Hand-over after the visit to a maker of mid-size wheeled forest harvesters.

They need their own harvester head: it hangs from the crane, grips a standing tree, fells it, strips the branches, measures the stem and cuts it into logs. They now buy heads in, and dealers complain about price and spares. They would take 300 a year. Factory cost should stay under 38,000 euros.

**Work**
- Stems up to 550 mm thick. Of a 2 t stem, the head carries 1,000 kg; the ground carries the rest.
- Feed pull of 20 kN, feed speed of 5 m/s.
- Branches up to 80 mm. Any one delimbing edge must stand 36.5 kN along the stem.
- The head turns a full circle and follows a falling stem from upright through 120°.
- Log length within 30 mm on 5 m, and diameter, for the cab's computer.

**Saw**
- Contractors stock 750 mm bars with 0.404 inch chain. The chain may run at 40 m/s at most.
- Protection from chain shot to ISO 11837.

**Limits**
- 1,200 kg without rotator, hanger and jib.
- 1,600 mm along the stem, from the underside of the saw housing to the uppermost edge.

**What it joins**
- We also supply the last 1.6 m of the jib, a box 140 wide and 240 high outside. It bolts to the crane with eight M20 at (±30, ±150) and (±100, ±60) mm from the box's centre.
- The carrier gives 28 MPa, up to 300 l/min and 120 kW, plus 24 V and CAN.

**Use**
- Bark, sap, snow and wet, with long shifts and repairs in the forest. One person must be able to lift off the cover over the valves, so 25 kg at most.
- If the cab's stop cuts the power, the head must not drop the tree.

---

## What the stem does to the head

Three cases set the sizes. A 1,000 kg stem of 550 mm, held upright, has its centre about 570 mm in front of the tilt axis: 1,000 × 9.81 × 0.57 = 5.6 kNm. The head's own 950 kg or so, if centred under the rotator 150 mm ahead of that axis, add 1.4 kNm. An 80 mm branch puts 36.5 kN on one edge; that exceeds the feed pull, because the moving stem's momentum adds to it. The feed itself must pull 20 kN.

## Stacking the work along 1,600 mm

From the bottom come the saw box, lower knives, rollers, upper knives and a fixed top knife. The frame has four decks with their undersides at 185, 420, 905 and 1,225 mm, and the top edge lies at 1,380. A single pair of moving knives would shorten this, but would guide the stem over only 441 mm, from knives to side rollers. Two pairs stand 805 mm apart. A fixed butt knife strips the side toward the frame, just above the saw.

The two blades of a pair pass at different heights, so each knife has its own 50/30 cylinder, and the two cylinders cross behind the stem. At 18 MPa each pushes 35.3 kN on a lever of at least 67 mm: 2.4 kNm. With the head tilted level, a 550 mm stem hangs on the knives' flat tips, which then stand steep. Shared by both pairs, it asks 2.45 kN / sin 28° × 0.407 m = 2.1 kNm of a lower knife.

## Three rollers instead of two

Two side rollers with 440 cc motors would pull 2 × 1,960 Nm / 0.168 m = 23 kN. But each must then pass 11.7 kN through its spikes. If spikes hold six tenths of the force that presses them, an arm needs 11.7 / 0.6 × 0.243 m = 4.7 kNm, and on a 550 mm stem its 63 mm cylinder gives 46.8 kN × 0.099 m = 4.6 at 15 MPa, with nothing in hand for wet bark.

So a centre roller with two 326 cc motors takes half the pull where it grips. Each side motor runs in series with one centre motor:

- sides: 2 × 980 / 0.168 = 11.7 kN
- centre: 1,450 / 0.127 = 11.4 kN

With the stem resting on the centre roller's spikes, an arm now needs 5.9 / 0.6 × 0.263 m = 2.6 kNm. At 150 l/min per branch the side rollers turn at 341 rpm, or 6.0 m/s at the spike tips. A tie link joins the arms and keeps the stem centred.

Rollers slip, so they can't measure length. A separate 170 mm toothed wheel, pressed on by a small cylinder, drives a contactless encoder. Magnetic sensors at the upper knives give the diameter.

## Tilting with a short lever

A box-section fork straddles the frame, with a cylinder outside each leg. Upright, the lever is only 48.6 mm. One 63 mm cylinder would give 87.3 kN × 0.0486 = 4.2 kNm, too little for the stem alone. Two give 8.5 kNm.

Each cylinder pushes 75 mm outside its leg's centre, so the leg bends with 6.5 kNm. Its section of 10 mm plates and 8 mm skins has a modulus of 62,000 mm³: 106 MPa. Gussets inside the knees lead this into the arch.

The rotator is bought: 2.7 kNm and 100 kN axial. Dragging a stem's tip against 250 N at 10 m takes 2.5 kNm; the hanging load is about 20 kN.

## A saw held to 40 m/s

A 19 cc motor drives a 13-tooth sprocket directly. A flow regulator passes 160 l/min: 160,000 / 19 = 8,420 rpm, times 267 mm of chain per turn, gives 37.5 m/s. Set to 170 l/min, it would give 39.8, with no room for its drift. Without it, the full supply would overspeed the chain.

The bar swings on a hub with two sealed bearings round the fixed motor housing. A 40/25 cylinder moves it through 95°. The chain reaches 865 mm from the axis, and the far side of a 550 mm stem lies at 785. An 8 mm guard and a chain catcher swing with the bar, so they keep their places round the sprocket.

## Plate where possible, castings where needed

At 300 heads a year and this cost aim, a cast frame would need large patterns and cores. The frame is mostly S355 plate of 8 to 25 mm, laser-cut, with the upper three decks tenoned into the back wall. Welding distorts it, so pivot holes are bored in line afterwards. Only the four knife arms are steel castings, since they flare into their hubs in two directions.

Blades, bed strips and saw floor are wear steel of 450 HB. Spike rings are forged 42CrMo4, with one die set for the side rollers and one for the centre.

A branch on the curve of a lower blade, 384 mm from its pivot, gives 14 kNm. The bushes, 175 mm apart, see 80 kN, or 50 MPa of the 140 they bear at rest. The decks take 59 kN each, which bends the 40 mm pin to about 310 MPa; 42CrMo4, hardened and ground, yields at 650 or more.

## Oil, hoses and power

Standard ISO 4401 valves stand on one drilled steel manifold behind the back wall, so spares are common stock. The spools spring to a shut middle when power goes, which holds the grip but for their leakage. Proportional valves match knife and arm pressure to the stem's diameter. The knives are throttled on the piston side, as the tilt is. Throttled on the rod side, closing knives would raise 18 × 50² / (50² − 30²) = 28 MPa there, all that their cylinders are made for, and 41 at the 26 MPa that thick stems need.

Supply, return, drains and cable reach the hood in one 120 mm bundle that slides over a saddle on the jib. The side motors' hoses lie in bows with at least 130 mm of slack; the arms draw 115. One sealed module drives the coils. Windows and open guards let snow and bark out.

## Building and servicing it

The lower knives, with their cylinders, and the saw go into the welded frame first, then the other inner cylinders, measuring unit and centre roller. Arms, tie link, upper knives and top knife follow, then the tilt frame, manifold, hood and jib. Keeper plates hold the main pins, and eye pins have a thread for a puller. The hood hangs on two pegs while its screws are out.

## Check against the brief

- **550 mm stems:** met. Saw reach has 80 mm in hand; the upper knife tips open to 653 mm.
- **1,000 kg stem:** missed; it is held statically, but with too little in hand. The tilt gives 8.5 kNm against about 7.0 upright; a lower knife gives 2.4 against 2.1 with the head level, if both pairs share the stem equally. The tilt needs wider cylinders or a longer lever, with legs to suit. Jerks and uneven sharing are to be tested. For a hanging tree, thick stems need 26 MPa on the knives, 51 kN × 0.067 m = 3.4 kNm. Their levers, posts and pins must be recalculated for it.
- **Pull 20 kN:** 23.1 kN before losses, if every roller grips. Held level, a full 550 mm stem leaves under 6 kN of the knives' force on the centre roller, whose share needs 11.4 / 0.6 = 19. The arms must then hold up to 10 / 0.6 × 0.263 m = 4.4 kNm, of 4.6; higher pressures are to be worked out, then tested.
- **Speed 5 m/s:** met at light pull, 6.0 at full flow before leakage. At full pull, 120 kW allows 5.2 before losses, so it falls short there. 20 kN at 5 m/s takes 100 kW; whether pipes, valves and motors lose under a sixth is to be worked out.
- **36.5 kN on an edge:** pins and bushes hold with the branch on a blade's curve. The flat tips, where the lever is up to half as long again, the fixed knives, the cast arms and the welds are to be worked out and tested.
- **Turn and 120° of tilt:** met, 360° and 133°. Past horizontal the head follows a stem; the reduced lowering pressure gives only 1.6 kNm at the end, too little to lift a full stem that far.
- **Chain speed:** 37.5 m/s nominal; the regulator must be set on test. Its drift needs room: whether the 6% in hand cover the drift from cold to hot oil is to be tested. **ISO 11837:** to be tested.
- **Length within 30 mm:** to be tested. **Diameter:** read at both upper knives; to be calibrated on stems.
- **Mass:** not shown; 1,050 of the 1,200 kg are budgeted, but the pieces must be added up, then weighed. **Length along the stem:** met, 1,380 mm.
- **Valve cover:** about 18 kg estimated; to be weighed.
- **Jib, supply and CAN:** met in size: a box 140 × 240 mm, with its eight M20 where asked; the head runs on the given oil, 24 V and CAN. The jib's strength is to be worked out.
- **Holding without power:** missed. The spools shut, but no check valves back them; their leakage is to be tested. Every spool leaks, so the closing lines of knives and arms need seat valves that power opens and springs shut; these need a deeper hood over the upper valves. Its shape, clear of the hose bundle, is to be worked out.
- **Bark, sap, snow, wet and forest repairs:** to be tested. **Long shifts:** the welds' fatigue life is to be worked out.
- **Cost:** not costed; pieces and hours must be priced against the 38,000 euros. Laser-cut plate, few castings and standard valves serve it.

I accept some weak spots. The saw bearings slide onto their journal with 0.03 mm of play, which lets the bar's nose drop about 0.5 mm. The side motors' hoses bend at 3.3 diameters and flex with every grip, so they are wear parts. Bent so tightly they can burst, and so can the head's other pressure hoses, which bend as sharply. That is a miss, and I don't accept it: all need wider bows, to their maker's least radius, and room for these is to be worked out. The chain is tensioned by hand, and no sensor reports the bar's angle during a cut.

Not yet in the model that follows, and all needed before its release:

- seat valves for the grip, under a deeper hood
- higher knife pressure, with levers, posts and pins to suit
- a stronger tilt
- wider hose bows

design.py (build123d, millimetres) builds the pieces and their assembly, and ends with product, the parts list, where each made piece names the folder of its shop programs. Its other words: bodies: what moves as one, the first standing still; joins: how the copies of a body hold; joints: a tree, each at 0 in the pose drawn; loops: pins that close a linkage; couples: gears, screws, belts and cables; cables: drawn only; order: each copy with the way it comes from, and how far; show: about six seconds of the product at work; stands: false if it is held, hung or bolted down; mounted: what a wall, door or bench holds; part_of: the larger machine; yearly: how many are made in a year; spec: the ratings, loads, sizes and flows of such a product; drives: what moves each axis; tools: tool points with their payload. Part 1 of 6:

FILE: design.py
"""Single-grip forestry harvester head: three feed rollers, four moving and two fixed knives, 750 mm saw."""
import math
from collections import namedtuple

from build123d import *


SIDES = (-1, 1)  # left, right: copy 1 of a pair is the left one

# Frame. The stem bed lies in y = 0, the underside of the saw box in z = 0.
FLOOR_T, SAW_DECK_T, DECK_T = 8, 15, 20
SAW_DECK_Z, LOWER_DECK_Z, UPPER_DECK_Z, TOP_DECK_Z = 185, 420, 905, 1225  # undersides
LOWER_BAY, MIDDLE_BAY, UPPER_BAY, FRAME_TOP = SAW_DECK_Z + SAW_DECK_T, LOWER_DECK_Z + DECK_T, UPPER_DECK_Z + DECK_T, TOP_DECK_Z + DECK_T
BACK_Y, BACK_T = 350, 8
REAR_Y = BACK_Y + BACK_T
FRAME_X, TOP_DECK_X = 320, 262
TENON_X, TENON_W = 200, 60  # the decks are tenoned into the back wall
WALL_X, WALL_T = 137, 15
CHEEK_T, SIDE_T = 25, 8
BED_T, WEB_X, WEB_T = 10, 38, 15
BAY_WALL_Y, BAY_WALL_T = 115, 10
FLANGE_Y, FLANGE_T, GUARD_T = 18, 15, 8
GUARD_BOLT, GUARD_SCREWS = (204, 878), [(190, 838), (190, 540)]
BUTT_R, BUTT_T, BUTT_ARC, BUTT_Z = 330, 10, 25, 162
FIT = 0.2  # play in a joint that is welded
BLANK = 2000  # a plate before it is trimmed to its neighbours
ROLLED_PLAY = 2.4  # on the diameter, where a rolled drum is welded to a forging or a disc
LANDS, LAND_R, LAND_ARC = 4, 3, 8  # small lands centre both on the drum, and are dressed to it before welding
TAP_DEPTH = 24  # blind M10 holes
EDGE_ANGLE, EDGE_LAND = 30, 1  # all knives

# Pivots: pin, the hub's bore, its bush seats, its outside
Pivot = namedtuple("Pivot", "pin bore seat hub")
LARGE, SMALL = Pivot(50, 52, 55, 80), Pivot(40, 43, 44, 75)
BUSH_L, WASHER_T, PIN_PLAY, END_PLAY, PIN_PROUD = 40, 2, 0.08, 0.8, 16
HUB_ROOM = 2 * WASHER_T + END_PLAY
KEEPER_T, KEEPER_L, KEEPER_W, KEEPER_PITCH, KEEPER_BITE = 8, 76, 32, 44, 7  # axle holders after DIN 15058
LUG_T, LUG_GAP, LUG_R, LUG_BASE, LUG_REACH = 15, 26, 28, 76, 40
LEVER_RIM, LEVER_BLEND = 10, 80  # a lever reaches half round its hub, and is welded all along there
POST_Y, POST_W, POST_T = 290, 78, 25  # the knife cylinders push on posts between two decks
FORK = LUG_GAP / 2 + LUG_T
EYE_PIN, EYE_W, EYE_R, EYE_NECK = 25, 25, 25, 30
EYE_SEAT, PULLER_DEPTH = 28, 20  # bushes in the made eyes; an M10 thread in each pin's head draws it out
PIN_HEAD_D, PIN_END, PIN_TIGHT = 32, 6, 0.04  # an eye pin is tight in the cheek under its head
TAB_W, TAB_T, TAB_REACH = 36, 10, 24

# Knives, drawn as right-hand ones about their pivots.
# A row of an arm: angle about the blade's centre, inner and outer radius, depth, height, fullness.
# An arm flares only beside its hub, out of the way of the other knife's blade.
# The blade is rolled from root to end; its flat tip narrows from there to the width of its point.
Knife = namedtuple("Knife", "pivot bay hub_l blade_z lever_z anchor_x centre radius root end tip width point notches rows")
UPPER = Knife(pivot=(175, 70), bay=UPPER_BAY, hub_l=TOP_DECK_Z - UPPER_BAY - HUB_ROOM, blade_z=(1169, 1060),
              lever_z=(1178, 1090), anchor_x=215, centre=(-63, -335), radius=270, root=62, end=-19, tip=125, width=104, point=26,
              notches=[],
              rows=[(80, 312, 368, 50, 142, 0.85), (72, 292, 358, 50, 112, 0.85), (64, 268, 344, 48, 62, 0.8),
                    (54, 250, 336, 44, 44, 0.7), (40, 242, 330, 39, 39, 0.5), (24, 240, 322, 34, 34, 0.3),
                    (8, 245, 315, 28, 28, 0.38), (-8, 250, 310, 24, 24, 0.38), (-20, 256, 304, 19, 19, 0.35),
                    (-31, 265, 295, 12, 12, 0.35)])
LOWER = Knife(pivot=(215, 55), bay=LOWER_BAY, hub_l=LOWER_DECK_Z - LOWER_BAY - HUB_ROOM, blade_z=(362, 256),
              lever_z=(365, 260), anchor_x=170, centre=(-157, -340), radius=330, root=52, end=-12, tip=150, width=100, point=8,
              notches=[(0, -38)],
              rows=[(66, 346, 404, 52, 140, 0.85), (59, 335, 408, 52, 124, 0.85), (52, 324, 409, 51, 70, 0.85),
                    (43, 308, 404, 48, 49, 0.8), (31, 300, 392, 44, 46, 0.75), (18, 302, 380, 40, 40, 0.65),
                    (5, 308, 371, 34, 34, 0.5), (-8, 315, 365, 27, 27, 0.25), (-18, 322, 358, 19, 19, 0.2),
                    (-26, 328, 352, 10, 10, 0.25)])
KNIVES = (UPPER, LOWER)
BLADE_T, DRAFT = 10, 1.2
KNIFE_LEVER, KNIFE_LEVER_ANGLE, KNIFE_SWING = 100, 120, 94
NIPPLE_ANGLE = -125
TOP_R, TOP_T, TOP_ARC, TOP_BASE_T, TOP_BACK_T = 300, 12, 26, 15, 15
TOP_FLANK = [(0, 62), (25, 45), (55, 2), (108, 2), (108, 75), (0, 120)]  # along the flank, above the base
TOP_BACK_FLANK = [(0, 0), (90, 0), (90, 52), (0, 90)]
TOP_PLUG_WELD = (78, 36, 16, 30, 7.5)  # a slot in each flank
TOP_BOLTS, TOP_RIB_X = [(x, y) for x in (-95, 95) for y in (62, 118)], 45
SENSOR_Y, SENSOR_PITCH, SENSOR_H = 126, 36, 22

# Roller arms, drawn as right-hand ones: the roller's axis runs along -y
ARM_X, ARM_ANGLE, ARM_OPEN, ARM_CLOSE = 325, 10, 15, 76
ARM_HUB_L, ARM_PLATE_T, ARM_HALF = UPPER_DECK_Z - MIDDLE_BAY - HUB_ROOM, 15, 130
ROLLER_Z, ROLLER_OFFSET = 750, 94
MOTOR_FACE, MOTOR_PLATE_T, WHEEL_FACE, DRUM_START, DRUM_L = 150, 20, 285, 170, 155  # along the roller's axis, from the pivot
FEED_SPIGOT, FEED_PCD, FEED_FLANGE_T = 170, 208, 18
STUD_PCD, STUD_COUNT, STUD_PHASE, WHEEL_PILOT = 140, 5, 4, 92  # wheel flange 5 x M14 on 140
DRUM_D, DRUM_T, DISC_T = 272, 10, 10
DISC_WINDOW, DISC_WINDOW_R, DISC_WINDOW_COUNT, DISC_WINDOW_PHASE = (20, 38, 6), 104, 10, -10
Spikes = namedtuple("Spikes", "bore width count root tip over")
SIDE_SPIKES, CENTRE_SPIKES = Spikes(DRUM_D, 24, 24, 21, 6, 336), Spikes(200, 24, 20, 21, 6, 254)
RING_T, RING_START, RING_PITCH, RING_COUNT, RING_STAGGER = 8, 15, 29, 5, 3
RING_BEVEL = 15  # two rings leave a 30 degree groove with a 5 mm root on the drum, for their weld
SHIELD_X, SHIELD_T, SHIELD_R, SHIELD_FLAT, SHIELD_ANGLE, SHIELD_L = 274, 10, 80, 100, 45, 185
SHIELD_HOOP, SHIELD_BAR, MOTOR_PLATE_R = 36, 40, 122  # two hoops, and one bar and spoke between them and the motor
ARM_COVER_T, ARM_COVER_X, ARM_COVER_SCREW_Y = 4, 186, -98
ARM_LEVER, ARM_LEVER_ANGLE, ARM_RAM_Z, ARM_ANCHOR = 110, 86, 830, (45, 310)
TIE_LEVER, TIE_ANGLES, TIE_Z = 95, (-110, 140), 479

# Centre roller
CENTRE_Y, CENTRE_Z, CENTRE_L = 110, 642, 260
CENTRE_RING_START, CENTRE_RING_PITCH, CENTRE_RING_COUNT = 22, 31, 4  # on each half
CENTRE_RINGS = [s * (CENTRE_RING_START + CENTRE_RING_PITCH * k) for s in SIDES for k in range(CENTRE_RING_COUNT)]
CENTRE_SPIGOT, CENTRE_PCD, CENTRE_FLANGE_T, CENTRE_HUB_L = 125, 160, 20, 80  # ISO 3019-2 flange 125 B4
SPLINES, SPLINE_ROOT, SPLINE_TIP, SPLINE_W, SPLINE_PLAY = 8, 36, 42, 7, 0.1  # ISO 14, 8 x 36 x 42, sliding fit
MOTOR_SEAT, MOTOR_SEAT_R, MOTOR_SEAT_DEPTH = 150, 16, 1  # faced, and its pilot bored, in the welded frame
MOTOR_SEAT_X = WALL_X + WALL_T - MOTOR_SEAT_DEPTH
HOSE_GUARD_R, HOSE_GUARD_T, HOSE_GUARD_ARC = CENTRE_SPIKES.over / 2 + 10, 4, 60  # between the spikes and the hoses behind them

# Ball bearings: bore, outside, width; a ring that turns against its load is tight in the sizes
Bearing = namedtuple("Bearing", "bore outside width")
WHEEL_BEARING, SAW_BEARING = Bearing(25, 52, 15), Bearing(85, 110, 13)  # 6205 and 61817
JOURNAL_TIGHT, SEAT_TIGHT = 0.01, 0.02  # k5 and N7
JOURNAL_PLAY = 0.03  # the saw's journal stands still, and slides into its bearings by hand
WHEEL_JOURNAL, WHEEL_SEAT = WHEEL_BEARING.bore + JOURNAL_TIGHT, WHEEL_BEARING.outside - SEAT_TIGHT
SAW_JOURNAL, SAW_SEAT = SAW_BEARING.bore - JOURNAL_PLAY, SAW_BEARING.outside - SEAT_TIGHT

# Measuring unit; its pieces are drawn along z from the wheel's left face
WHEEL_Y, WHEEL_Z, WHEEL_D, WHEEL_T, WHEEL_TEETH, WHEEL_BORE, WHEEL_PCD = 62, 860, 170, 15, 26, 25, 50
MEASURE_X, MEASURE_PIVOT, MEASURE_EYE, MEASURE_SWING = -75, (BAY_WALL_Y - LUG_REACH, 1050), (105, 970), (-7, 15)
MEASURE_BEARINGS, MEASURE_SHOULDER, MEASURE_END, MEASURE_NECK, ENCODER_PCD, ENCODER_DEPTH = (21, 66), 55, 102, 100, 68, 14
MAGNET_CUP, MAGNET_SEAT = (8, 5), (8.1, 3)  # brass keeps the field out of the steel shaft

# Saw; its pieces are drawn about the sprocket's axis with the bar along x
SAW_AT, SAW_HOME, SAW_SWING = (-490, -150), 28, 95
BAR_Z, BAR_T, BAR_TAIL, BAR_NOSE, CHAIN_R, BAR_BELLY = 98, 6, 110, 820, 40, 48
CHAIN_PITCH, GAUGE, GROOVE, SPROCKET_TEETH, NOSE_PIN = 10.26, 2, 8, 13, 30  # 0.404 inch
BAR_BOLTS, TENSION_TRAVEL, TENSION_LUG_X, TENSION_Y, TENSION_DEPTH = (122, 152), 16, 174, 13, 30
BAR_SEAT = sum(BAR_BOLTS) / 2
BAR_BOLT_L, BAR_BOLT_THREAD, SHANK_D, SHANK_L = 50, 20.5, 13, 27  # fit bolts DIN 609 M12
SHANK_WAY = SHANK_D + 0.1  # their shanks turn in the clamp and slide in the holder, and keep the bar in line
BAR_SLOT, BAR_DOWEL, BAR_DOWELS = (65, 15), (8, 12), [(BAR_SEAT, s * 20) for s in SIDES]  # harvester bar mount with a 15 mm slot
SLIDE_L, SLIDE_W, CLAMP_END, PAD_TAIL, PAD_SCREWS = 56, 44, 178, 48, [(80, -18), (92, 6)]
HOLDER_R, HOLDER_BORE, HOLDER_W, HOLDER_END = 76, 104, 64, 186  # a 640 mm stem comes within 199 of the axis
PAD_T, HOLDER_T, CLAMP_T, SLIDE_T, SAW_FLANGE_T = 6, 12, 8, 20, 24
HOLDER_Z = BAR_Z + BAR_T + PAD_T
SAW_HUB_Z, SAW_HUB_L, SAW_HUB_D, SAW_HUB_BORE, SAW_HUB_PCD, HOLDER_TAP = HOLDER_Z + HOLDER_T, 61, 140, 85.3, 125, 20
SAW_BEARINGS = (SAW_HUB_Z, SAW_HUB_Z + SAW_HUB_L - SAW_BEARING.width)
SAW_FLANGE_D, SAW_SPIGOT, SAW_PCD, SAW_NOSE, SAW_NOSE_Z, HOUSING_SINK = 130, 90, 110, 63, HOLDER_Z + 2, (15, 9)
SAW_SHAFT, SAW_KEY, SPROCKET_HUB = 25, (8, 28, 15.8), (44, 30)  # key after DIN 6885: width, length, top of its way
SAW_LEVER, SAW_LEVER_W, SAW_LEVER_ANGLE, SAW_POST_ANGLE, SAW_RAM_Z = 125, 90, 140, 40, 147
SAW_PORT_HOLES = [(-2, 56), (1.5, 76)]  # in the deck, as wide as the cylinder's ports swing: angle off its line at home, diameter
CATCHER_AT, CATCHER_D, CATCHER_L = (0, -68), 25, 30
SHOT_GUARD_T, SHOT_GUARD_Z, SHOT_GUARD_ARC = 8, (78, 116), (115, 250)  # chain shot guard after ISO 11837
RIB_T, RIB_H, RIB_Y, RIB_X, PROP_X = 20, 50, -35, (310, 889.5), 520  # under the parked bar
# Chain oil: down the housing, between two O-rings into the hub, and through holder and pad to the bar's oil hole
OIL_WAY, OIL_CROSS, OIL_WAY_R, OIL_PLUG_L, OIL_PLUG_TIGHT, OIL_SEAT, BAR_OIL_HOLE = 6, 4, 37, 4, 0.08, 22, (165, 22)
HUB_OIL_ANGLE = math.degrees(math.asin(2 * BAR_OIL_HOLE[1] / SAW_HUB_PCD))
SWIVEL_D, SWIVEL_W, SWIVEL_CORD, SWIVEL_GROOVES = 90, 4.15, 3, [SAW_HUB_L / 2 + 10 * k for k in (-1, 0, 1)]
RAMP_STEP, RAMP_L, OIL_NECK_W = 2, 3, 5  # the journal's 18 degree lead-ins for the O-rings; edges rounded and polished
HOME_SENSOR_AT = (199, 216)
SAW_BOX = [(-542, -262), (-652, -152), (-652, -77), (-217, 358), (FRAME_X, 358), (FRAME_X, 230)]
FLOOR_END, NOSE_RISE, NOSE_SKEW = (-410, 165), 20, 12  # left of the floor, the nose is a skirt that rises to its tip; chips fall out under it
SAW_COVER = [(-290, 215), (-580, -75), (-580, -182), (-530, -232), (-340, -232)]  # the foot of its wall
SAW_COVER_INNER, SAW_COVER_END = ((-395, 5), (-440, -300)), -394
SAW_FRONT_SCREW, SAW_SIDE_SCREWS = -490, (24, 80)
SAW_COVER_T, SAW_COVER_BEND, SAW_COVER_H, SAW_COVER_LEAN = 4, 8, 176, 21
SAW_ROOF_FALL, SAW_CREASE_ANGLE, SAW_BROW = 5, 23, 44  # the roof falls to the left, and from its crease to the front

# Tilt frame and rotator
TILT_Y, TILT_Z, TILT_SWING = 280, 720, 133
LEG_X, LEG_W, LEG_R, LEG_T, SKIN_T, SKIN_BEND = 335, 60, 70, 10, 8, 18
LEG_OUT = LEG_X + LEG_W
KNEE_Z, ARCH_X, ARCH_Z = 1230, 190, 1325
KNEE_GUSSET_T, KNEE_GUSSET_Y = 25, (TILT_Y - LEG_R + SKIN_T, 302)  # two inside each knee, beside the skins
KNEE_DROP, KNEE_REACH, KNEE_TOE, KNEE_SNIPE, KNEE_THROAT = 110, 72, 5, 18, (312, 1245, 45)  # their edge
EAR_Y, EAR_Z, EAR_TOP, NAPE_Y = 10, 1490, 1576, 260
CROWN_Z, CROWN_T, CROWN_X, CROWN_NOTCH_Z = 1475, 20, 125, 1365
TILT_BOSS_L, TILT_SOCKET_L, TILT_SOCKET_D = 88, 80, 110
TILT_RAM_X, TILT_RAM_Z, TILT_CRANK, TILT_CRANK_ANGLE = 440, 1155, 105, 146
COVER_X, COVER_Y, COVER_T, COVER_Z, STAY_T = 484, 218, 4, 840, 20
COVER_SCREWS = [(255, TILT_RAM_Z + LUG_REACH + STAY_T / 2), (315, TILT_RAM_Z + LUG_REACH + STAY_T / 2), (240, COVER_Z + STAY_T)]
BUFFER_D, BUFFER_H, BUFFER_X, BUFFER_Z, STOP_REACH, BRACKET_T, BUFFER_BRACKET_T = 60, 40, 360, 958, 240, 15, 20
BUFFER_Y = TILT_Y - LEG_R - BUFFER_H
BUFFER_GUSSET_X = 290  # behind each buffer's bracket, inside the leg's way
PAD_START, SPACER_H, SPACER_T, SPACER_Y = 70, 50, 20, (240, 405)
ROTATOR_Y, ROTATOR_PCD, ROTATOR_FLANGE_T = 130, 200, 45
ROTATOR_Z = CROWN_Z + CROWN_T
CLEVIS_FOOT, CLEVIS_Z, CLEVIS_R, CLEVIS_FLOOR, CLEVIS_RIBS = 176, 222, 56, 335, (342, 352)  # heights over the rotator's flange
RELIEF_Z, RELIEF_REACH, RELIEF_CAPS = 290, 95, {-22: 26, 20: 44}  # throttle and relief valve of the rotator: place, diameter
HANGER_Z, HANGER_L, HANGER_W, HANGER_R, HANGER_PIN, HANGER_EAR_T, DAMPER_T = 1905, 125, 72, 46, 35, 25, 4
EAR_GAP = HANGER_W / 2 + DAMPER_T

# The outer end of the crane's jib, drawn about its tip pin; it carries the link and the hoses
JIB_ANGLE, JIB_START, JIB_L, JIB_Z, JIB_W, JIB_H, JIB_T, JIB_BEND = 12, 120, 1600, 160, 140, 240, 6, 12
JIB_END_T, JIB_RIM, JIB_FLANGE, JIB_FLANGE_T, JIB_BOLT_OUT = 20, 10, 58, 25, 30
JIB_BOLTS = [(a * x, b * y) for a in SIDES for b in SIDES
             for x, y in ((30, JIB_H / 2 + JIB_BOLT_OUT), (JIB_W / 2 + JIB_BOLT_OUT, 60))]  # two beside each wall
JIB_CHEEK_EDGE = [(-50, -50, 48), (50, -50, 48), (50, 150, 150), (-80, JIB_Z + JIB_H, 30), (JIB_END_T - JIB_START, JIB_Z + JIB_H),
                  (JIB_END_T - JIB_START, JIB_Z), (-50, 100, 60)]
ROTATOR_AHEAD = JIB_ANGLE - 180  # turned so far, the head faces away from the jib; the rotator has half a turn to each side of it

# Valves, tank and control module under the hood
RAIL_T, MANIFOLD_W, MANIFOLD_L, MANIFOLD_T, MANIFOLD_Z = 15, 160, 500, 89.6, 493  # ground from 90 mm bar
MANIFOLD_BOLTS = [(x, y) for x in (57, 445) for y in (-60, 60)]
GALLERY_D, GALLERY_Y, GALLERY_DEPTH, PLUG_DEPTH = 22.5, 30, 65, 16
WORK_DEPTHS, SLANTS = (25, 37), (20, 10)  # the side ports and the ways to the galleries, of small and of large valves
SMALL_STATIONS = {"saw swing": 32, "lower knives": 82, "tilt": 226, "measuring": 370, "arms": 420, "upper knives": 470}
LARGE_STATIONS = {"saw motor": 154, "feed": 298}  # at the least pitches of ISO 4401
STATIONS = {**SMALL_STATIONS, **LARGE_STATIONS}
# The sandwich valves: their heights, and those under each station's valve, from the manifold outward
SANDWICH_H = {"throttle": 40, "piston throttle": 40, "reducing": 40, "pressure": 40, "float": 40, "shock": 55, "regulator": 50}
STACKS = {**dict.fromkeys(("saw swing", "measuring"), ("throttle", "reducing")),
          "lower knives": ("piston throttle", "pressure"), "arms": ("throttle", "pressure"),
          "upper knives": ("piston throttle", "pressure"),
          "tilt": ("float", "piston throttle", "reducing"), "saw motor": ("shock", "regulator"), "feed": ("shock",)}
SMALL_PORTS = {"P": (10.4, 0), "T": (-10.4, 0), "A": (0, -8.8), "B": (0, 8.8)}  # ISO 4401-03
SMALL_SCREWS = [(-15.5, -21.5), (15.5, -21.5), (-16.25, 19), (16.25, 19)]
LARGE_PORTS = {"P": (-20.6, 15.9), "T": (-20.6, -15.9), "A": (20.6, 0), "B": (20.6, 31.8)}  # ISO 4401-07
LARGE_SCREWS = [(x, y) for x in (-35, 35) for y in (-34.1, 67.5)]
MIDDLE_SCREWS, VALVE_PINS, VALVE_PIN_HOLE = [(-36.6, 0), (36.5, 15.9)], [(-35, 42.5), (35, -15.8)], (4, 8)
Port = namedtuple("Port", "d pitch depth bottom hexagon")
G14, G34, G1 = Port(13.2, 1.337, 12, 19, 19), Port(26.4, 1.814, 16, 27, 32), Port(33.2, 2.309, 18, 26, 41)  # ISO 228
TANK_X, TANK_Y, TANK_Z, TANK_T, TANK_END_T = 100, 470, (256, 484), 3, 12
TANK_PORT = (REAR_Y + 22, TANK_Z[0] + 20)  # pump and drain lie in the corner that is lowest both upright and tilted
TANK_VENT = (TANK_Y - 24, TANK_Z[1] - 24)  # breather and filling coupling lie in the highest
FILLER_L, FILLER_ROOM = 90, 80
MODULE_Z, MODULE_L, MODULE_EARS_L, MODULE_W, MODULE_H, MODULE_R, MODULE_WALL, MODULE_FLOOR = 415, 190, 236, 130, 38, 8, 10, 5
MODULE_PLATE_T, MOUNT_H, MODULE_EAR_T, GASKET_T, LID_T = 8, 15, 6, 2, 3
MODULE_PLATE_L, MODULE_PLATE_W = 380, 120
# Junction boxes: where they stand on the module's plate, and their outlets; each has one sheathed cable to its plug
BOX_W, BOX_L, BOX_H, BOX_SCREWS, OUTLET_PITCH, OUTLET_H = 32, 120, 20, [(0, -54), (0, 54)], 16, 42
BOXES = {"coils b": (-138, 12), "coils a": (138, 12), "sensors": (-172, 4)}
LID_Z = MODULE_H + 0.8 * GASKET_T  # the gasket is squeezed by a fifth
MODULE_MOUNTS = [(x, y) for x in (-107, 107) for y in (-45, 45)]
LID_SCREWS = [(s * x, y) for s in SIDES for x, y in ((34, -60), (89, -59), (90, 0), (89, 59), (34, 60))]
BOARD_L, BOARD_W, BOARD_R, BOARD_T, BOARD_Z, BOARD_TAP, LID_TAP = 160, 100, 5, 1.6, 10, 8, 11
MODULE_POCKETS = [(MODULE_L - 2 * MODULE_WALL, MODULE_W - 2 * MODULE_WALL, BOARD_Z),
                  (BOARD_L - 20, MODULE_W - 2 * MODULE_WALL - 4, MODULE_FLOOR)]
BOARD_SCREWS = [(x, y) for x in (-75, 75) for y in (-45, 45)]
SOCKETS, SOCKET_Z, HEADER_Y = (-51, -17, 17, 51), 23, 40
HOOD = [(360, 222), (528, 230), (716, 602), (706, 755), (634, 990), (490, 1226), (360, 1236)]  # inside, from the saw end
HOOD_T, HOOD_BEND, HOOD_X = 2, 4, 296
HOOD_CREASE, HOOD_CREASE_LEAN, HOOD_CHAMFER = (402, 1230), 8, 35  # behind a leaning crease the sides turn inward
HOOD_SCREW_Z, HOOD_SLOT, HOOD_SLOT_END = (380, 1060), 150, (628, 1000)
HOOD_PEG_Z, HOOK_W, HOOK_DROP = 1125, 17, 20  # the hood hangs on two pegs while its screws are out
HANDLE_D, HANDLE_L, HANDLE_H, HANDLE_BEND, HANDLE_AT = 10, 130, 45, 20, (110, -520)

# One hose bundle in spiral wrap runs from the jib's bulkhead through a hanging loop, over a saddle and round the right shoulder into the hood
BUNDLE_D, WRAP_PITCH, WRAP_EDGE = 120, 52, 8
CLAMP_AT, CLAMP_HALF, CLAMP_PLATE_T, CLAMP_ROOF_Z = (0, 505, 1080), 85, 8, 1180
BULKHEAD_REACH, SADDLE_AT, SADDLE_BEND, SADDLE_ARC = 1600, (-660, -280), 3 * BUNDLE_D, (78, 145)
SADDLE_R = SADDLE_BEND - (BUNDLE_D + WRAP_EDGE) / 2 - JIB_T
LOOP_PATH = [(360, -1405, 1695), (325, -1430, 1300), (245, -1355, 855), (230, -1195, 700), (235, -1020, 665),
             (245, -885, 710), (265, -785, 815), (285, -735, 1050), (255, -825, 1420)]
SHOULDER_PATH = [(620, 250, 1925), (725, 545, 1625), (690, 705, 1455), (530, 860, 1370), (270, 900, 1260)]
SHOULDER_WAYS = [(0.5, 0.7, -0.5), (-0.85, -0.15, -0.5)]  # at its two ends
ENTRY, ENTRY_WAY = (35, 700, 1102), (-0.4, -0.9, -0.25)

# Cylinders, all for 280 bar
# Bore, rod, stroke, closed length, length of the rod's eye, where the ports face, how far they stand out, forked rod
Ram = namedtuple("Ram", "bore rod stroke closed neck ports nipple forked")
TILT_RAM = Ram(63, 35, 200, 331, 30, None, 20, False)
ARM_RAM = Ram(63, 35, 160, 326, 64, (0, 0, 1), 28, False)
KNIFE_RAM = Ram(50, 30, 147, 352, 68, (0, 1, 0), 24, False)
SAW_RAM = Ram(40, 25, 185, 362, 78, (0, 0, 1), 12, True)
MEASURE_RAM = Ram(32, 20, 32, 184, 46, (0, 0, 1), 24, True)
RAM_WALL, RAM_BASE, RAM_PISTON, ROD_PORT_ANGLE = 5, 12, 28, 22

# Threads, their clearance holes, and screws on circles: diameter, count, first angle
M3, M4, M5, M6, M8, M10, M12, M14, M16, M18, M20, M24, M30 = 3, 4, 5, 6, 8, 10, 12, 14, 16, 18, 20, 24, 30
CLEAR = {M3: 3.2, M4: 4.5, M5: 5.5, M6: 6.6, M8: 9, M10: 11, M12: 13.5, M14: 15, M16: 17.5, M20: 22}
ROTATOR_BOLTS, FEED_SCREWS, CENTRE_SCREWS = (ROTATOR_PCD, 6, 30), (FEED_PCD, 6, 30), (CENTRE_PCD, 4, 45)
WHEEL_SCREWS, ENCODER_SCREWS = (WHEEL_PCD, 4, 0), (ENCODER_PCD, 3, 60)
HOUSING_SCREWS, HOLDER_SCREWS = (SAW_PCD, 6, 0), (SAW_HUB_PCD, 6, 0)

# Edges of the frame's plates: corners, with a radius where they are round
FLOOR_FRONT = [(FRAME_X, 150, 30), (60, 75, 200), (-205, -56, 60), (-385, 45, 60)]
SAW_DECK_LEFT, NOSE_TIP, BOX_CORNER = [(-392, -138, 80), (-422, -266, 15)], (-538, -266), 20
SAW_DECK_REAR = [(-FRAME_X, 255), (-FRAME_X, REAR_Y), (FRAME_X, REAR_Y), (FRAME_X, 25, 40), (250, -38, 50)]
DECK_FRONT = [(120, 0, 300), (310, -62, 50)]
LOWER_DECK_SIDE = [(382, -45, 45), (382, 40, 40), (FRAME_X, 125, 40), (FRAME_X, 200, 15)]
LOWER_DECK_WING = [(478, 226, 8), (478, 440, 10), (FRAME_X + 2, 440, 10), (FRAME_X + 2, BACK_Y)]
UPPER_DECK_SIDE = [(385, -45, 45), (385, 185, 10), (FRAME_X, 185, 10), (FRAME_X, BACK_Y)]
WHEEL_WAY = [(-132, -4), (-132, 215, 20), (26, 215, 20), (26, 0)]
TOP_DECK_SIDE = [(90, 0, 200), (228, -48, 25), (TOP_DECK_X, 10, 40), (TOP_DECK_X, BACK_Y)]
BACK_WALL_SIDE = [(FRAME_X, LOWER_BAY), (FRAME_X, UPPER_BAY + 10), (300, 980), (300, 1215), (TOP_DECK_X, FRAME_TOP)]
ROLLER_WALL_EDGE = [(8, 505), (125, 505, 20), (125, MIDDLE_BAY), (BACK_Y, MIDDLE_BAY), (BACK_Y, UPPER_DECK_Z),
                    (8, UPPER_DECK_Z)]
CHEEK_EDGE = [(200, MIDDLE_BAY), (BACK_Y, MIDDLE_BAY), (BACK_Y, UPPER_DECK_Z), (200, UPPER_DECK_Z)]
LOWER_SIDE_EDGE = [(175, LOWER_BAY), (BACK_Y, LOWER_BAY), (BACK_Y, LOWER_DECK_Z), (175, LOWER_DECK_Z)]
TOP_GUSSET_EDGE = [(325, UPPER_BAY), (BACK_Y, UPPER_BAY), (BACK_Y, TOP_DECK_Z), (225, TOP_DECK_Z), (225, 1205), (300, 1130, 60)]
BED_PLATE_EDGE = [(45, UPPER_BAY), (275, UPPER_BAY), (275, 944), (28, 988, 20), (28, 1164, 20), (108, TOP_DECK_Z),
                  (-30, TOP_DECK_Z), (-30, 1084, 35), (-138, 1032, 70), (-196, 966, 90), (-268, 936), (-268, UPPER_BAY),
                  (-127, UPPER_BAY), (-75, 976, 20), (-48, 952, 10), (18, 952, 10)]
BED_STRIP_EDGE = [(-48, 954), (20, 954, 10), (46, 930), (56, 978), (27, 992, 15), (27, 1205, 20), (38, TOP_DECK_Z),
                  (-42, TOP_DECK_Z), (-29, 1205, 20), (-29, 1095, 40), (-42, 1072, 40), (-42, 990, 30), (-58, 968)]
SPINE_WEB_EDGE = [(2 * BED_T, 975), (BAY_WALL_Y, 975), (BAY_WALL_Y, TOP_DECK_Z), (2 * BED_T, TOP_DECK_Z)]
WALL_FLANGE_EDGE = [(WALL_X + WALL_T, 520), (210, 520, 10), (228, 650), (228, UPPER_DECK_Z), (WALL_X + WALL_T, UPPER_DECK_Z)]
MOTOR_GUARD_EDGE = [(162, 520, 10), (210, 520, 10), (228, 650), (228, 902, 5), (162, 902, 5)]
WEAR_STRIP_EDGE = [(166, 562, 5), (212, 562, 5), (224, 650), (224, 785, 5), (166, 785, 5)]
BUFFER_BRACKET_EDGE = [(275, UPPER_BAY), (385, UPPER_BAY), (392, 945, 15), (392, 974, 15), (305, 1045, 15), (275, 1045, 5)]
BUFFER_GUSSET_EDGE = [(0, 8), (8, 0), (160, 0), (160, 6), (12, 85), (0, 85)]
BAY_HALF, BAY_LINTEL, BAY_SLOT = 105, 1012, 1055
BAY_WALL_EDGE = [(-32, BAY_LINTEL, 8), (-32, 975), (30, 975, 15), (30, UPPER_BAY), (BAY_HALF, UPPER_BAY),
                 (BAY_HALF, TOP_DECK_Z), (-BAY_HALF, TOP_DECK_Z), (-BAY_HALF, BAY_LINTEL)]

# Windows in the frame: width, height, corner radius, centres
CHIP_WINDOW = (170, 120, 30, [(25, 255)])
LOWER_DECK_WINDOW = (220, 160, 30, [(0, 235)])
LOWER_HOSE_WAYS = (100, 130, 30, [(s * 226, 215) for s in SIDES])
UPPER_HOSE_WAYS = (100, 110, 30, [(s * 218, 225) for s in SIDES])
TOP_DECK_WINDOW = (300, 110, 40, [(0, 245)])
FEED_HOSE_WAYS = (112, 425, 25, [(s * 220, 672) for s in SIDES])
RAM_HOSE_WAYS = (160, 100, 25, [(-195, 355), (195, 272), (-198, 995), (198, 995)])
KNIFE_HOSE_WAYS = (125, 120, 25, [(s * 175, 1135) for s in SIDES])
ARM_RAM_WAY = (160, 130, 25, [(240, 815)])
CENTRE_HOSE_WAY = (100, 220, 30, [(270, 600)])
SIDE_WINDOW = (130, 175, 30, [(262, 310)])

# Edges of the other plates
EAR_FRONT, EAR_REAR = (-104, -22, 40), [(93, -139, 10), (-11, -54, 12)]  # from the tilt cylinder's eye
WING_GUSSET_EDGE = [(FRAME_X, LOWER_DECK_Z), (470, LOWER_DECK_Z), (470, 400), (340, SAW_DECK_Z), (FRAME_X, SAW_DECK_Z)]
ARM_ANCHOR_SIDE = [(60, ARM_ANCHOR[1] - LUG_R, LUG_R), (89, 326, 4), (WALL_X, 300), (WALL_X, BACK_Y)]
TOP_BASE_SIDE = [(70, 6, 290), (218, -66, 5), (238, -35, 10), (128, 32, 30), (128, 145, 20)]
TOP_RIB_EDGE = [(0, 0), (95, 0), (95, 12), (12, 80), (0, 80)]
ARM_PLATE_EDGE = [(-52, 52, 50), (-52, -20, 60), (-28, -MOTOR_FACE - 6, 8), (205, -MOTOR_FACE - 6, 10), (214, -315, 8),
                  (248, -315, 8), (248, -120, 20), (196, -36, 30), (145, 2, 30), (75, 2, 30), (36, 52, 30)]
HOLDER_SIDE = [(0, -HOLDER_R + 6), (100, -HOLDER_W / 2, 40), (HOLDER_END, -HOLDER_W / 2, 4)]
FLOOR_PROP_EDGE = [(RIB_Y + RIB_T, FLOOR_T), (200, FLOOR_T), (200, 25), (160, 70, 30), (160, SAW_DECK_Z), (80, SAW_DECK_Z),
                   (80, 75, 20), (RIB_Y + RIB_T, FLOOR_T + RIB_H)]
TENSION_LUG_EDGE = [(-22, 0), (28, 0), (28, 24, 5), (-22, 24, 5)]
SHELF_Y = (240, 330)
SHELF_EDGE = [(LEG_OUT, SHELF_Y[0]), (COVER_X, SHELF_Y[0], 5), (COVER_X, SHELF_Y[1], 5), (LEG_OUT, SHELF_Y[1])]
SHELF_NOTCH = (16, 44, 5)  # lets the circlip and its pliers down to the cylinder's pin
SHELF_GUSSET_TAIL = [(0, -190), (6, -190), (20, -90, 150)]  # runs out on the leg, under the cover; its weld's toe is ground smooth
SHELF_GUSSET_EDGE = [*SHELF_GUSSET_TAIL, (80, -20), (80, 4), (12, 25), (0, 25)]
TIE_HALF, TIE_FRONT, TIE_REAR = 24, [(-262, -112, 120), (-115, 6, 200),
                                     (20, 22, 300)], [(10, 80, 300), (-150, 62, 200), (-264, -64, 50)]

BASE = (Align.CENTER, Align.CENTER, Align.MIN)
HUNG = (Align.CENTER, Align.CENTER, Align.MAX)


def sin(angle):
    return math.sin(math.radians(angle))


def cos(angle):
    return math.cos(math.radians(angle))


def tan(angle):
    return math.tan(math.radians(angle))


def polar(radius, angle, about=(0, 0)):
    return (about[0] + radius * cos(angle), about[1] + radius * sin(angle))


def bearing_of(a, b):
    return math.degrees(math.atan2(b[1] - a[1], b[0] - a[0]))


def circle_of(pcd, count, start=0, about=(0, 0)):
    return [polar(pcd / 2, start + 360 * k / count, about) for k in range(count)]


def both(points):
    """The points and their mirror images across x = 0, in the order of an outline."""
    return [*points, *[(-p[0], *p[1:]) for p in reversed(points) if p[0]]]


def outline(points):
    """A sketch through corners (x, y) or (x, y, radius)."""
    with BuildSketch() as sketch:
        with BuildLine():
            turn = sum(a[0] * b[1] - b[0] * a[1] for a, b in zip(points, [*points[1:], points[0]]))
            Polyline(*[p[:2] for p in (points if turn > 0 else points[::-1])], close=True)
        make_face()
        for corner in (p for p in points if len(p) > 2):
            fillet(sketch.vertices().sort_by_distance((*corner[:2], 0))[0], corner[2])
    return sketch.sketch


def eye_arm(reach, width, radius=LUG_R):
    """A sketch that runs from a base across the origin to a round eye at x = reach."""
    angle = bearing_of((reach, 0), (0, width / 2)) - math.degrees(math.acos(radius / math.hypot(reach, width / 2)))
    upper, lower = polar(radius, angle, (reach, 0)), polar(radius, -angle, (reach, 0))
    with BuildSketch() as sketch:
        with BuildLine():
            Polyline(upper, (0, width / 2), (0, -width / 2), lower)
            ThreePointArc(lower, (reach + radius, 0), upper)
        make_face()
    return sketch.sketch


def bore_through(d, points):
    """Through holes along z in the piece being built."""
    with Locations(*points):
        Cylinder(d / 2, 400, mode=Mode.SUBTRACT)


def windows(width, height, radius, points):
    """Round-cornered openings along z in the piece being built."""
    with BuildSketch() as sketch:
        with Locations(*points):
            RectangleRounded(width, height, radius)
    extrude(sketch.sketch, 100, both=True, mode=Mode.SUBTRACT)


def turned(profile):
    """Revolves a half section of (diameter, z) corners about z."""
    revolve(Plane.XZ * outline([(d / 2, *rest) for d, *rest in profile]), Axis.Z)


def sleeve_profile(bore, d, length):
    return [(bore + 2, 0), (d - 2, 0), (d, 1), (d, length - 1), (d - 2, length), (bore + 2, length),
            (bore, length - 1), (bore, 1)]


def rod(d, start, way, length, mode=Mode.ADD):
    with Locations(Plane(origin=start, z_dir=way)):
        Cylinder(d / 2, length, align=BASE, mode=mode)


def hexagon(flats, plane=Plane.XY):
    with BuildSketch(plane) as sketch:
        RegularPolygon(flats / 2, 6, major_radius=False)
    return sketch.sketch


def keeper_screws(pivot, about=(0, 0), angle=0):
    middle = polar(pivot.pin / 2 - KEEPER_BITE + KEEPER_W / 2, angle, about)
    return [polar(KEEPER_PITCH / 2, angle + 90 * s, middle) for s in SIDES]


# Folded plate. A strip runs along a path in xy with its metal on the right and its bends along z.
# A panel is (length, corners, holes) in its own plane: x along the strip, y along z. A hole is (x, y, d) or (x, y, w, h, r).
Strip = namedtuple("Strip", "t start heading panels bends")


def strip_along(path, t, radius, panel):
    """The strip on a path of corners; panel(k, a, b, length) gives the corners and holes of the flat from a to b."""
    ways = [bearing_of(a, b) for a, b in zip(path, path[1:])]
    turns = [(a - b + 180) % 360 - 180 for a, b in zip(ways, ways[1:])]
    setbacks = [0, *[(radius + t * (turn > 0)) * tan(abs(turn) / 2) for turn in turns], 0]
    panels = []
    for k, way in enumerate(ways):
        a, b = polar(setbacks[k], way, path[k]), polar(-setbacks[k + 1], way, path[k + 1])
        panels.append((math.dist(a, b), *panel(k, a, b, math.dist(a, b))))
    return Strip(t, path[0], ways[0], panels, [(turn, radius) for turn in turns])


def band(length, low, high):
    return [(0, low), (length, low), (length, high), (0, high)]


def panel_sketch(panel):
    with BuildSketch() as sketch:
        for corners in panel[1]:
            add(outline(corners))
        for x, y, *size in panel[2]:
            with Locations((x, y)):
                if len(size) == 1:
                    Circle(size[0] / 2, mode=Mode.SUBTRACT)
                else:
                    RectangleRounded(*size, mode=Mode.SUBTRACT)
    return sketch.sketch


def spans_at(panel, x):
    ends = sorted(p[1] for corners in panel[1] for p in corners if abs(p[0] - x) < 1e-6)
    return list(zip(ends[::2], ends[1::2]))


def bend_spans(before, after):
    """Where a bend has metal on both its sides; if these differ in width, it is relieved a little."""
    pairs = zip(spans_at(before, before[0]), spans_at(after, 0))
    return [a if math.dist(a, b) < 1e-6 else (max(a[0], b[0]) + FIT, min(a[1], b[1]) - FIT) for a, b in pairs]


def fold(strip):
    """Extrudes each panel and revolves each bend of a strip in the piece being built."""
    at, way = strip.start, strip.heading
    for panel, bend, after in zip(strip.panels, [*strip.bends, None], [*strip.panels[1:], None]):
        normal = (*polar(1, way - 90), 0)
        extrude(Plane(origin=(*at, 0), x_dir=(*polar(1, way), 0), z_dir=normal) * panel_sketch(panel), strip.t, dir=normal)
        at = polar(panel[0], way, at)
        if bend:
            turn, radius = bend
            reach = radius + strip.t if turn > 0 else -radius
            centre = polar(reach, way - 90, at)
            across = Plane(origin=(*at, 0), x_dir=normal, z_dir=(*polar(-1, way), 0))
            for low, high in bend_spans(panel, after):
                revolve(across * outline(band(strip.t, low, high)), Axis((*centre, 0), (0, 0, -turn)), abs(turn))
            way -= turn
            at = polar(-reach, way - 90, centre)


# Faceted covers. Their plates are trimmed to planes, the limits, whose normals point to the scrap.
def facets(place, path):
    """The planes of a strip's panels; the metal lies on their normals' side."""
    return [Plane(place * upright(a, bearing_of(a, b), 0)) for a, b in zip(path, path[1:])]


def inside_of(place, path, radius):
    """The limits for what stands under a strip that has its metal outside: its panels, and the chords of its bends."""
    flats = strip_along(path, 0, radius, lambda k, a, b, length: (a, b)).panels
    return facets(place, [end for length, *ends in flats for end in ends])


def laid_on(flat, points):
    """Corners or holes (x, y, z, sizes) of the head, as seen in the plane of a plate."""
    return [(*tuple(flat.to_local_coords(Vector(p[:3])))[:2], *p[3:]) for p in points]


def trimmed(flat, corners, t, limits):
    """An outline in the plane flat, cut back until both faces of its plate are within the limits."""
    for limit in limits:
        over = [max(limit.to_local_coords(flat.from_local_coords((*p[:2], z))).Z for z in (0, t)) for p in corners]
        kept = []
        for a, b, here, there in zip(corners, [*corners[1:], corners[0]], over, [*over[1:], over[0]]):
            if here <= 0:
                kept.append(a)
            if here * there < 0:
                kept.append(tuple(p + (q - p) * here / (here - there) for p, q in zip(a[:2], b)))
        corners = kept
    return corners


def trimmed_strip(place, path, t, radius, limits=(), edges=None, holes=None):
    """Edges and holes are given by panel, as points of the head; a panel without edges is a plain band."""
    def panel(k, a, b, length):
        flat = facets(place, [a, b])[0]
        ends = [Plane(origin=flat.origin + flat.x_dir * x, z_dir=flat.x_dir * s) for x, s in zip((0, length), SIDES)]
        blanks = [laid_on(flat, edge) for edge in (edges or {}).get(k, [])] or [both([(BLANK, -BLANK), (BLANK, BLANK)])]
        return [trimmed(flat, blank, t, [*ends, *limits]) for blank in blanks], laid_on(flat, (holes or {}).get(k, []))
    return strip_along(path, t, radius, panel)


# ---------------------------------------------------------------- frame

def tenons():
    return [(TENON_X + TENON_W / 2, BACK_Y), (TENON_X + TENON_W / 2, REAR_Y), (TENON_X - TENON_W / 2, REAR_Y),
            (TENON_X - TENON_W / 2, BACK_Y)]


def make_saw_floor():
    with BuildPart() as floor:
        extrude(outline([FLOOR_END, *[(*p, BOX_CORNER) for p in SAW_BOX[3:5]], *FLOOR_FRONT]), FLOOR_T)
    return floor.part


def make_floor_rib():
    length = RIB_X[1] - RIB_X[0]
    with BuildPart() as rib:
        extrude(outline([(0, FLOOR_T), (length, FLOOR_T), (length, FLOOR_T + 10), (length - 3 * RIB_H, FLOOR_T + RIB_H, 100),
                         (0, FLOOR_T + RIB_H)]), RIB_T)
    return rib.part


def make_floor_prop():  # leads the landing load from the rib into the saw deck, behind the parked bar
    with BuildPart() as prop:
        extrude(outline(FLOOR_PROP_EDGE), RIB_T)
    return prop.part


def saw_nose_strip():
    return trimmed_strip(Pos(), [*SAW_BOX[:3], polar(-12, 45, SAW_BOX[3])], FLOOR_T, SKIN_BEND,
                         [Plane.XY.offset(SAW_DECK_Z), -Plane.XY.offset(FLOOR_T),
                          Plane(origin=(*FLOOR_END, FLOOR_T), z_dir=(*polar(-sin(NOSE_RISE), NOSE_SKEW), -cos(NOSE_RISE)))])


def make_saw_box_nose():
    with BuildPart() as wall:
        fold(saw_nose_strip())
    return wall.part


def saw_tail_strip():
    def panel(k, a, b, length):
        corners = band(length, 0, SAW_DECK_Z - FLOOR_T)
        if k:  # a toe carries the floor's corner, under the way of the bar's nose
            corners[1:2] = [(length + RIB_H, 0), (length + RIB_H, FLOOR_T), (length, RIB_H + 15, 30)]
        return [corners], []
    return strip_along([(-222, REAR_Y), *SAW_BOX[4:]], FLOOR_T, SKIN_BEND, panel)


def make_saw_box_tail():
    with BuildPart() as wall:
        fold(saw_tail_strip())
    return wall.part


# The saw cylinder's stroke ends with the bar at home, under its sensor
SAW_ANCHOR = polar(SAW_RAM.closed + SAW_RAM.stroke, SAW_POST_ANGLE, polar(SAW_LEVER, SAW_HOME + SAW_LEVER_ANGLE, SAW_AT))

def make_saw_deck():
    seat = polar(BUTT_R + BUTT_T, 90 - BUTT_ARC, (0, -BUTT_R))
    with BuildPart() as deck:
        extrude(outline([*SAW_DECK_LEFT, NOSE_TIP, *[(*p, BOX_CORNER) for p in SAW_BOX[1:3]], *SAW_DECK_REAR, *both([seat])]),
                SAW_DECK_T)
        bore_through(2 * (BUTT_R + BUTT_T), [(0, -BUTT_R)])
        bore_through(SMALL.pin, both([LOWER.pivot]))
        bore_through(M10, both(keeper_screws(SMALL, LOWER.pivot, 180)))
        bore_through(SAW_SPIGOT + 2 * FIT, [SAW_AT])
        bore_through(M8, circle_of(*HOUSING_SCREWS, SAW_AT))
        bore_through(M18, [HOME_SENSOR_AT])
        for reach, (angle, d) in zip(port_places(SAW_RAM), SAW_PORT_HOLES):
            bore_through(d, [polar(-reach, SAW_POST_ANGLE + angle, SAW_ANCHOR)])
        windows(*CHIP_WINDOW)  # lets snow and chips out
    return deck.part


def make_butt_knife():
    bevel = (BUTT_T - EDGE_LAND) / tan(EDGE_ANGLE)
    height = LOWER_BAY - BUTT_Z
    section = outline([(BUTT_R, 0), (BUTT_R + EDGE_LAND, 0), (BUTT_R + BUTT_T, bevel), (BUTT_R + BUTT_T, height),
                       (BUTT_R, height)])
    with BuildPart() as knife:
        revolve(Plane.XZ.rotated((0, 0, 90 - BUTT_ARC)) * section, Axis.Z, 2 * BUTT_ARC)
    return knife.part


def make_lower_deck():
    with BuildPart() as deck:
        extrude(outline(both([*DECK_FRONT, *LOWER_DECK_SIDE, *LOWER_DECK_WING, *tenons()])), DECK_T)
        bore_through(LARGE.pin, both([(ARM_X, 0)]))
        bore_through(SMALL.pin, both([LOWER.pivot]))
        windows(*LOWER_DECK_WINDOW)
        windows(*LOWER_HOSE_WAYS)  # hose ways
    return deck.part


def make_upper_deck():
    edge = both([*DECK_FRONT, *UPPER_DECK_SIDE, *tenons()])
    with BuildPart() as deck:
        extrude(outline([*edge[:-1], *WHEEL_WAY]), DECK_T)
        bore_through(LARGE.pin, both([(ARM_X, 0)]))
        bore_through(SMALL.pin, both([UPPER.pivot]))
        bore_through(M10, both(keeper_screws(LARGE, (ARM_X, 0), -90)))
        bore_through(M5, both([(UPPER.pivot[0] + s * SENSOR_PITCH / 2, SENSOR_Y) for s in SIDES]))
        windows(*UPPER_HOSE_WAYS)  # hose ways
    return deck.part


def make_top_deck():
    with BuildPart() as deck:
        extrude(outline(both([*TOP_DECK_SIDE, *tenons()])), DECK_T)
        bore_through(SMALL.pin, both([UPPER.pivot]))
        bore_through(M10, both(keeper_screws(SMALL, UPPER.pivot, 90)))
        bore_through(M16, TOP_BOLTS)
        windows(*TOP_DECK_WINDOW)
    return deck.part


def make_back_wall():
    mortise = [(TENON_X + s * (TENON_W + FIT) / 2, z)
               for s, z in ((1, FRAME_TOP), (1, TOP_DECK_Z), (-1, TOP_DECK_Z), (-1, FRAME_TOP))]
    with BuildPart() as wall:
        extrude(outline(both([*BACK_WALL_SIDE, *mortise])), BACK_T)
        with Locations(*both([(TENON_X, z + DECK_T / 2) for z in (LOWER_DECK_Z, UPPER_DECK_Z)])):
            Box(TENON_W + FIT, DECK_T + FIT, 3 * BACK_T, mode=Mode.SUBTRACT)
        windows(*FEED_HOSE_WAYS)
        windows(*RAM_HOSE_WAYS)
        windows(*KNIFE_HOSE_WAYS)
        bore_through(CLEAR[M12], [(y, MANIFOLD_Z + x) for x, y in MANIFOLD_BOLTS])
    return wall.part


def roller_wall(outer_face):
    with BuildPart() as wall:
        extrude(outline(ROLLER_WALL_EDGE), WALL_T)
        with BuildSketch(Plane.XY.offset(outer_face)):
            with Locations((CENTRE_Y, CENTRE_Z)):
                RectangleRounded(MOTOR_SEAT, MOTOR_SEAT, MOTOR_SEAT_R)
        extrude(amount=MOTOR_SEAT_DEPTH, both=True, mode=Mode.SUBTRACT)
        bore_through(CENTRE_SPIGOT, [(CENTRE_Y, CENTRE_Z)])
        bore_through(M12, circle_of(*CENTRE_SCREWS, (CENTRE_Y, CENTRE_Z)))
        windows(*ARM_RAM_WAY)
        windows(*CENTRE_HOSE_WAY)
    return wall.part


def make_left_roller_wall():
    return roller_wall(0)


def make_right_roller_wall():
    return roller_wall(WALL_T)


def make_hose_guard():  # open below, so that bark and snow fall out
    with BuildPart() as guard:
        revolve(Plane.XZ.rotated((0, 0, -HOSE_GUARD_ARC)) * Pos(HOSE_GUARD_R, 0) * outline(band(HOSE_GUARD_T, -WALL_X, WALL_X)),
                Axis.Z, 2 * HOSE_GUARD_ARC)
    return guard.part


def make_cheek():
    with BuildPart() as cheek:
        extrude(outline(CHEEK_EDGE), CHEEK_T)
        bore_through(TILT_SOCKET_D + FIT, [(TILT_Y, TILT_Z)])
    return cheek.part


def make_tilt_socket():
    with BuildPart() as socket:
        turned(sleeve_profile(LARGE.pin, TILT_SOCKET_D, TILT_SOCKET_L))
        for x, y in keeper_screws(LARGE):
            rod(M10, (x, y, 0), (0, 0, 1), TAP_DEPTH, Mode.SUBTRACT)
    return socket.part


def make_lower_side():
    with BuildPart() as side:
        extrude(outline(LOWER_SIDE_EDGE), SIDE_T)
        windows(*SIDE_WINDOW)
    return side.part


def make_top_gusset():
    with BuildPart() as gusset:
        extrude(outline(TOP_GUSSET_EDGE), SIDE_T)
    return gusset.part


def make_lower_web():
    with BuildPart() as web:
        extrude(outline(band(BAY_WALL_Y, LOWER_BAY, LOWER_DECK_Z)), WEB_T)
    return web.part


def make_lower_bed_strip():
    with BuildPart() as strip:
        extrude(outline(both([(WEB_X, LOWER_BAY), (WEB_X, LOWER_DECK_Z)])), BED_T)
    return strip.part


def make_bed_plate():
    with BuildPart() as plate:
        extrude(outline(BED_PLATE_EDGE), BED_T)
    return plate.part


def make_bed_strip():
    with BuildPart() as strip:
        extrude(outline(BED_STRIP_EDGE), BED_T)
    return strip.part


def make_spine_web():
    with BuildPart() as web:
        extrude(outline(SPINE_WEB_EDGE), WEB_T)
    return web.part


def make_bay_wall():
    left, right = MEASURE_X - LUG_GAP / 2, MEASURE_X + LUG_GAP / 2
    with BuildPart() as wall:
        extrude(outline([*BAY_WALL_EDGE, (left, BAY_LINTEL), (left, BAY_SLOT, 5), (right, BAY_SLOT, 5), (right, BAY_LINTEL)]),
                BAY_WALL_T)
    return wall.part


def make_wall_flange():
    with BuildPart() as flange:
        extrude(outline(WALL_FLANGE_EDGE), FLANGE_T)
        bore_through(M14, [GUARD_BOLT])
        bore_through(M10, GUARD_SCREWS)
    return flange.part


def make_motor_guard():
    with BuildPart() as guard:
        extrude(outline(MOTOR_GUARD_EDGE), GUARD_T)
        bore_through(CLEAR[M14], [GUARD_BOLT])
        bore_through(CLEAR[M10], GUARD_SCREWS)
    return guard.part


def make_wear_strip():
    with BuildPart() as strip:
        extrude(outline(WEAR_STRIP_EDGE), GUARD_T)
    return strip.part


def make_buffer_bracket():
    with BuildPart() as bracket:
        extrude(outline(BUFFER_BRACKET_EDGE), BUFFER_BRACKET_T)
        bore_through(M10, [(BUFFER_X, BUFFER_Z)])
    return bracket.part


def make_buffer_gusset():
    with BuildPart() as gusset:
        extrude(outline(BUFFER_GUSSET_EDGE), BUFFER_BRACKET_T)
    return gusset.part


def under_pad(reach):
    """A point (y, z) on the stop pad's underside, so far along the leg when that is tilted right down."""
    return polar(LEG_R + BUFFER_H + BRACKET_T, -TILT_SWING, polar(reach, 90 - TILT_SWING, (TILT_Y, TILT_Z)))


def make_stop_pad():
    inner, outer = FRAME_X - BUFFER_X, TILT_RAM_X - FORK - BUFFER_X
    head, foot = PAD_START - STOP_REACH, (MIDDLE_BAY - under_pad(STOP_REACH)[1]) / cos(TILT_SWING)
    with BuildPart() as pad:
        extrude(outline([(inner, head), (outer, head), (outer, foot), (inner, foot)]), BRACKET_T)
        bore_through(M10, [(0, 0)])
    return pad.part


def make_ear_web():
    with BuildPart() as web:
        extrude(Pos(FRAME_X, 0) * outline(band(TILT_RAM_X - FORK - FRAME_X, MIDDLE_BAY, round(under_pad(PAD_START)[1]) + 10)),
                BRACKET_T)
    return web.part


def make_ear_spacer():
    with BuildPart() as spacer:
        extrude(outline(both([(LUG_GAP / 2, 0), (LUG_GAP / 2, SPACER_H)])), SPACER_T)
    return spacer.part


def make_wing_gusset():
    with BuildPart() as gusset:
        extrude(outline(WING_GUSSET_EDGE), BRACKET_T)
    return gusset.part


TILT_EYE = polar(TILT_CRANK, 90 - TILT_CRANK_ANGLE, (TILT_Y, TILT_Z))


def make_tilt_ear():
    foot = MIDDLE_BAY - TILT_EYE[1]
    with BuildPart() as ear:
        extrude(outline([(EAR_FRONT[0], foot), (EAR_REAR[0][0], foot), *EAR_REAR, polar(LUG_R - 1, -30), polar(LUG_R - 1, 115),
                         EAR_FRONT]), LUG_T)
        Cylinder(LUG_R, LUG_T, align=BASE)
        bore_through(EYE_PIN, [(0, 0)])
    return ear.part
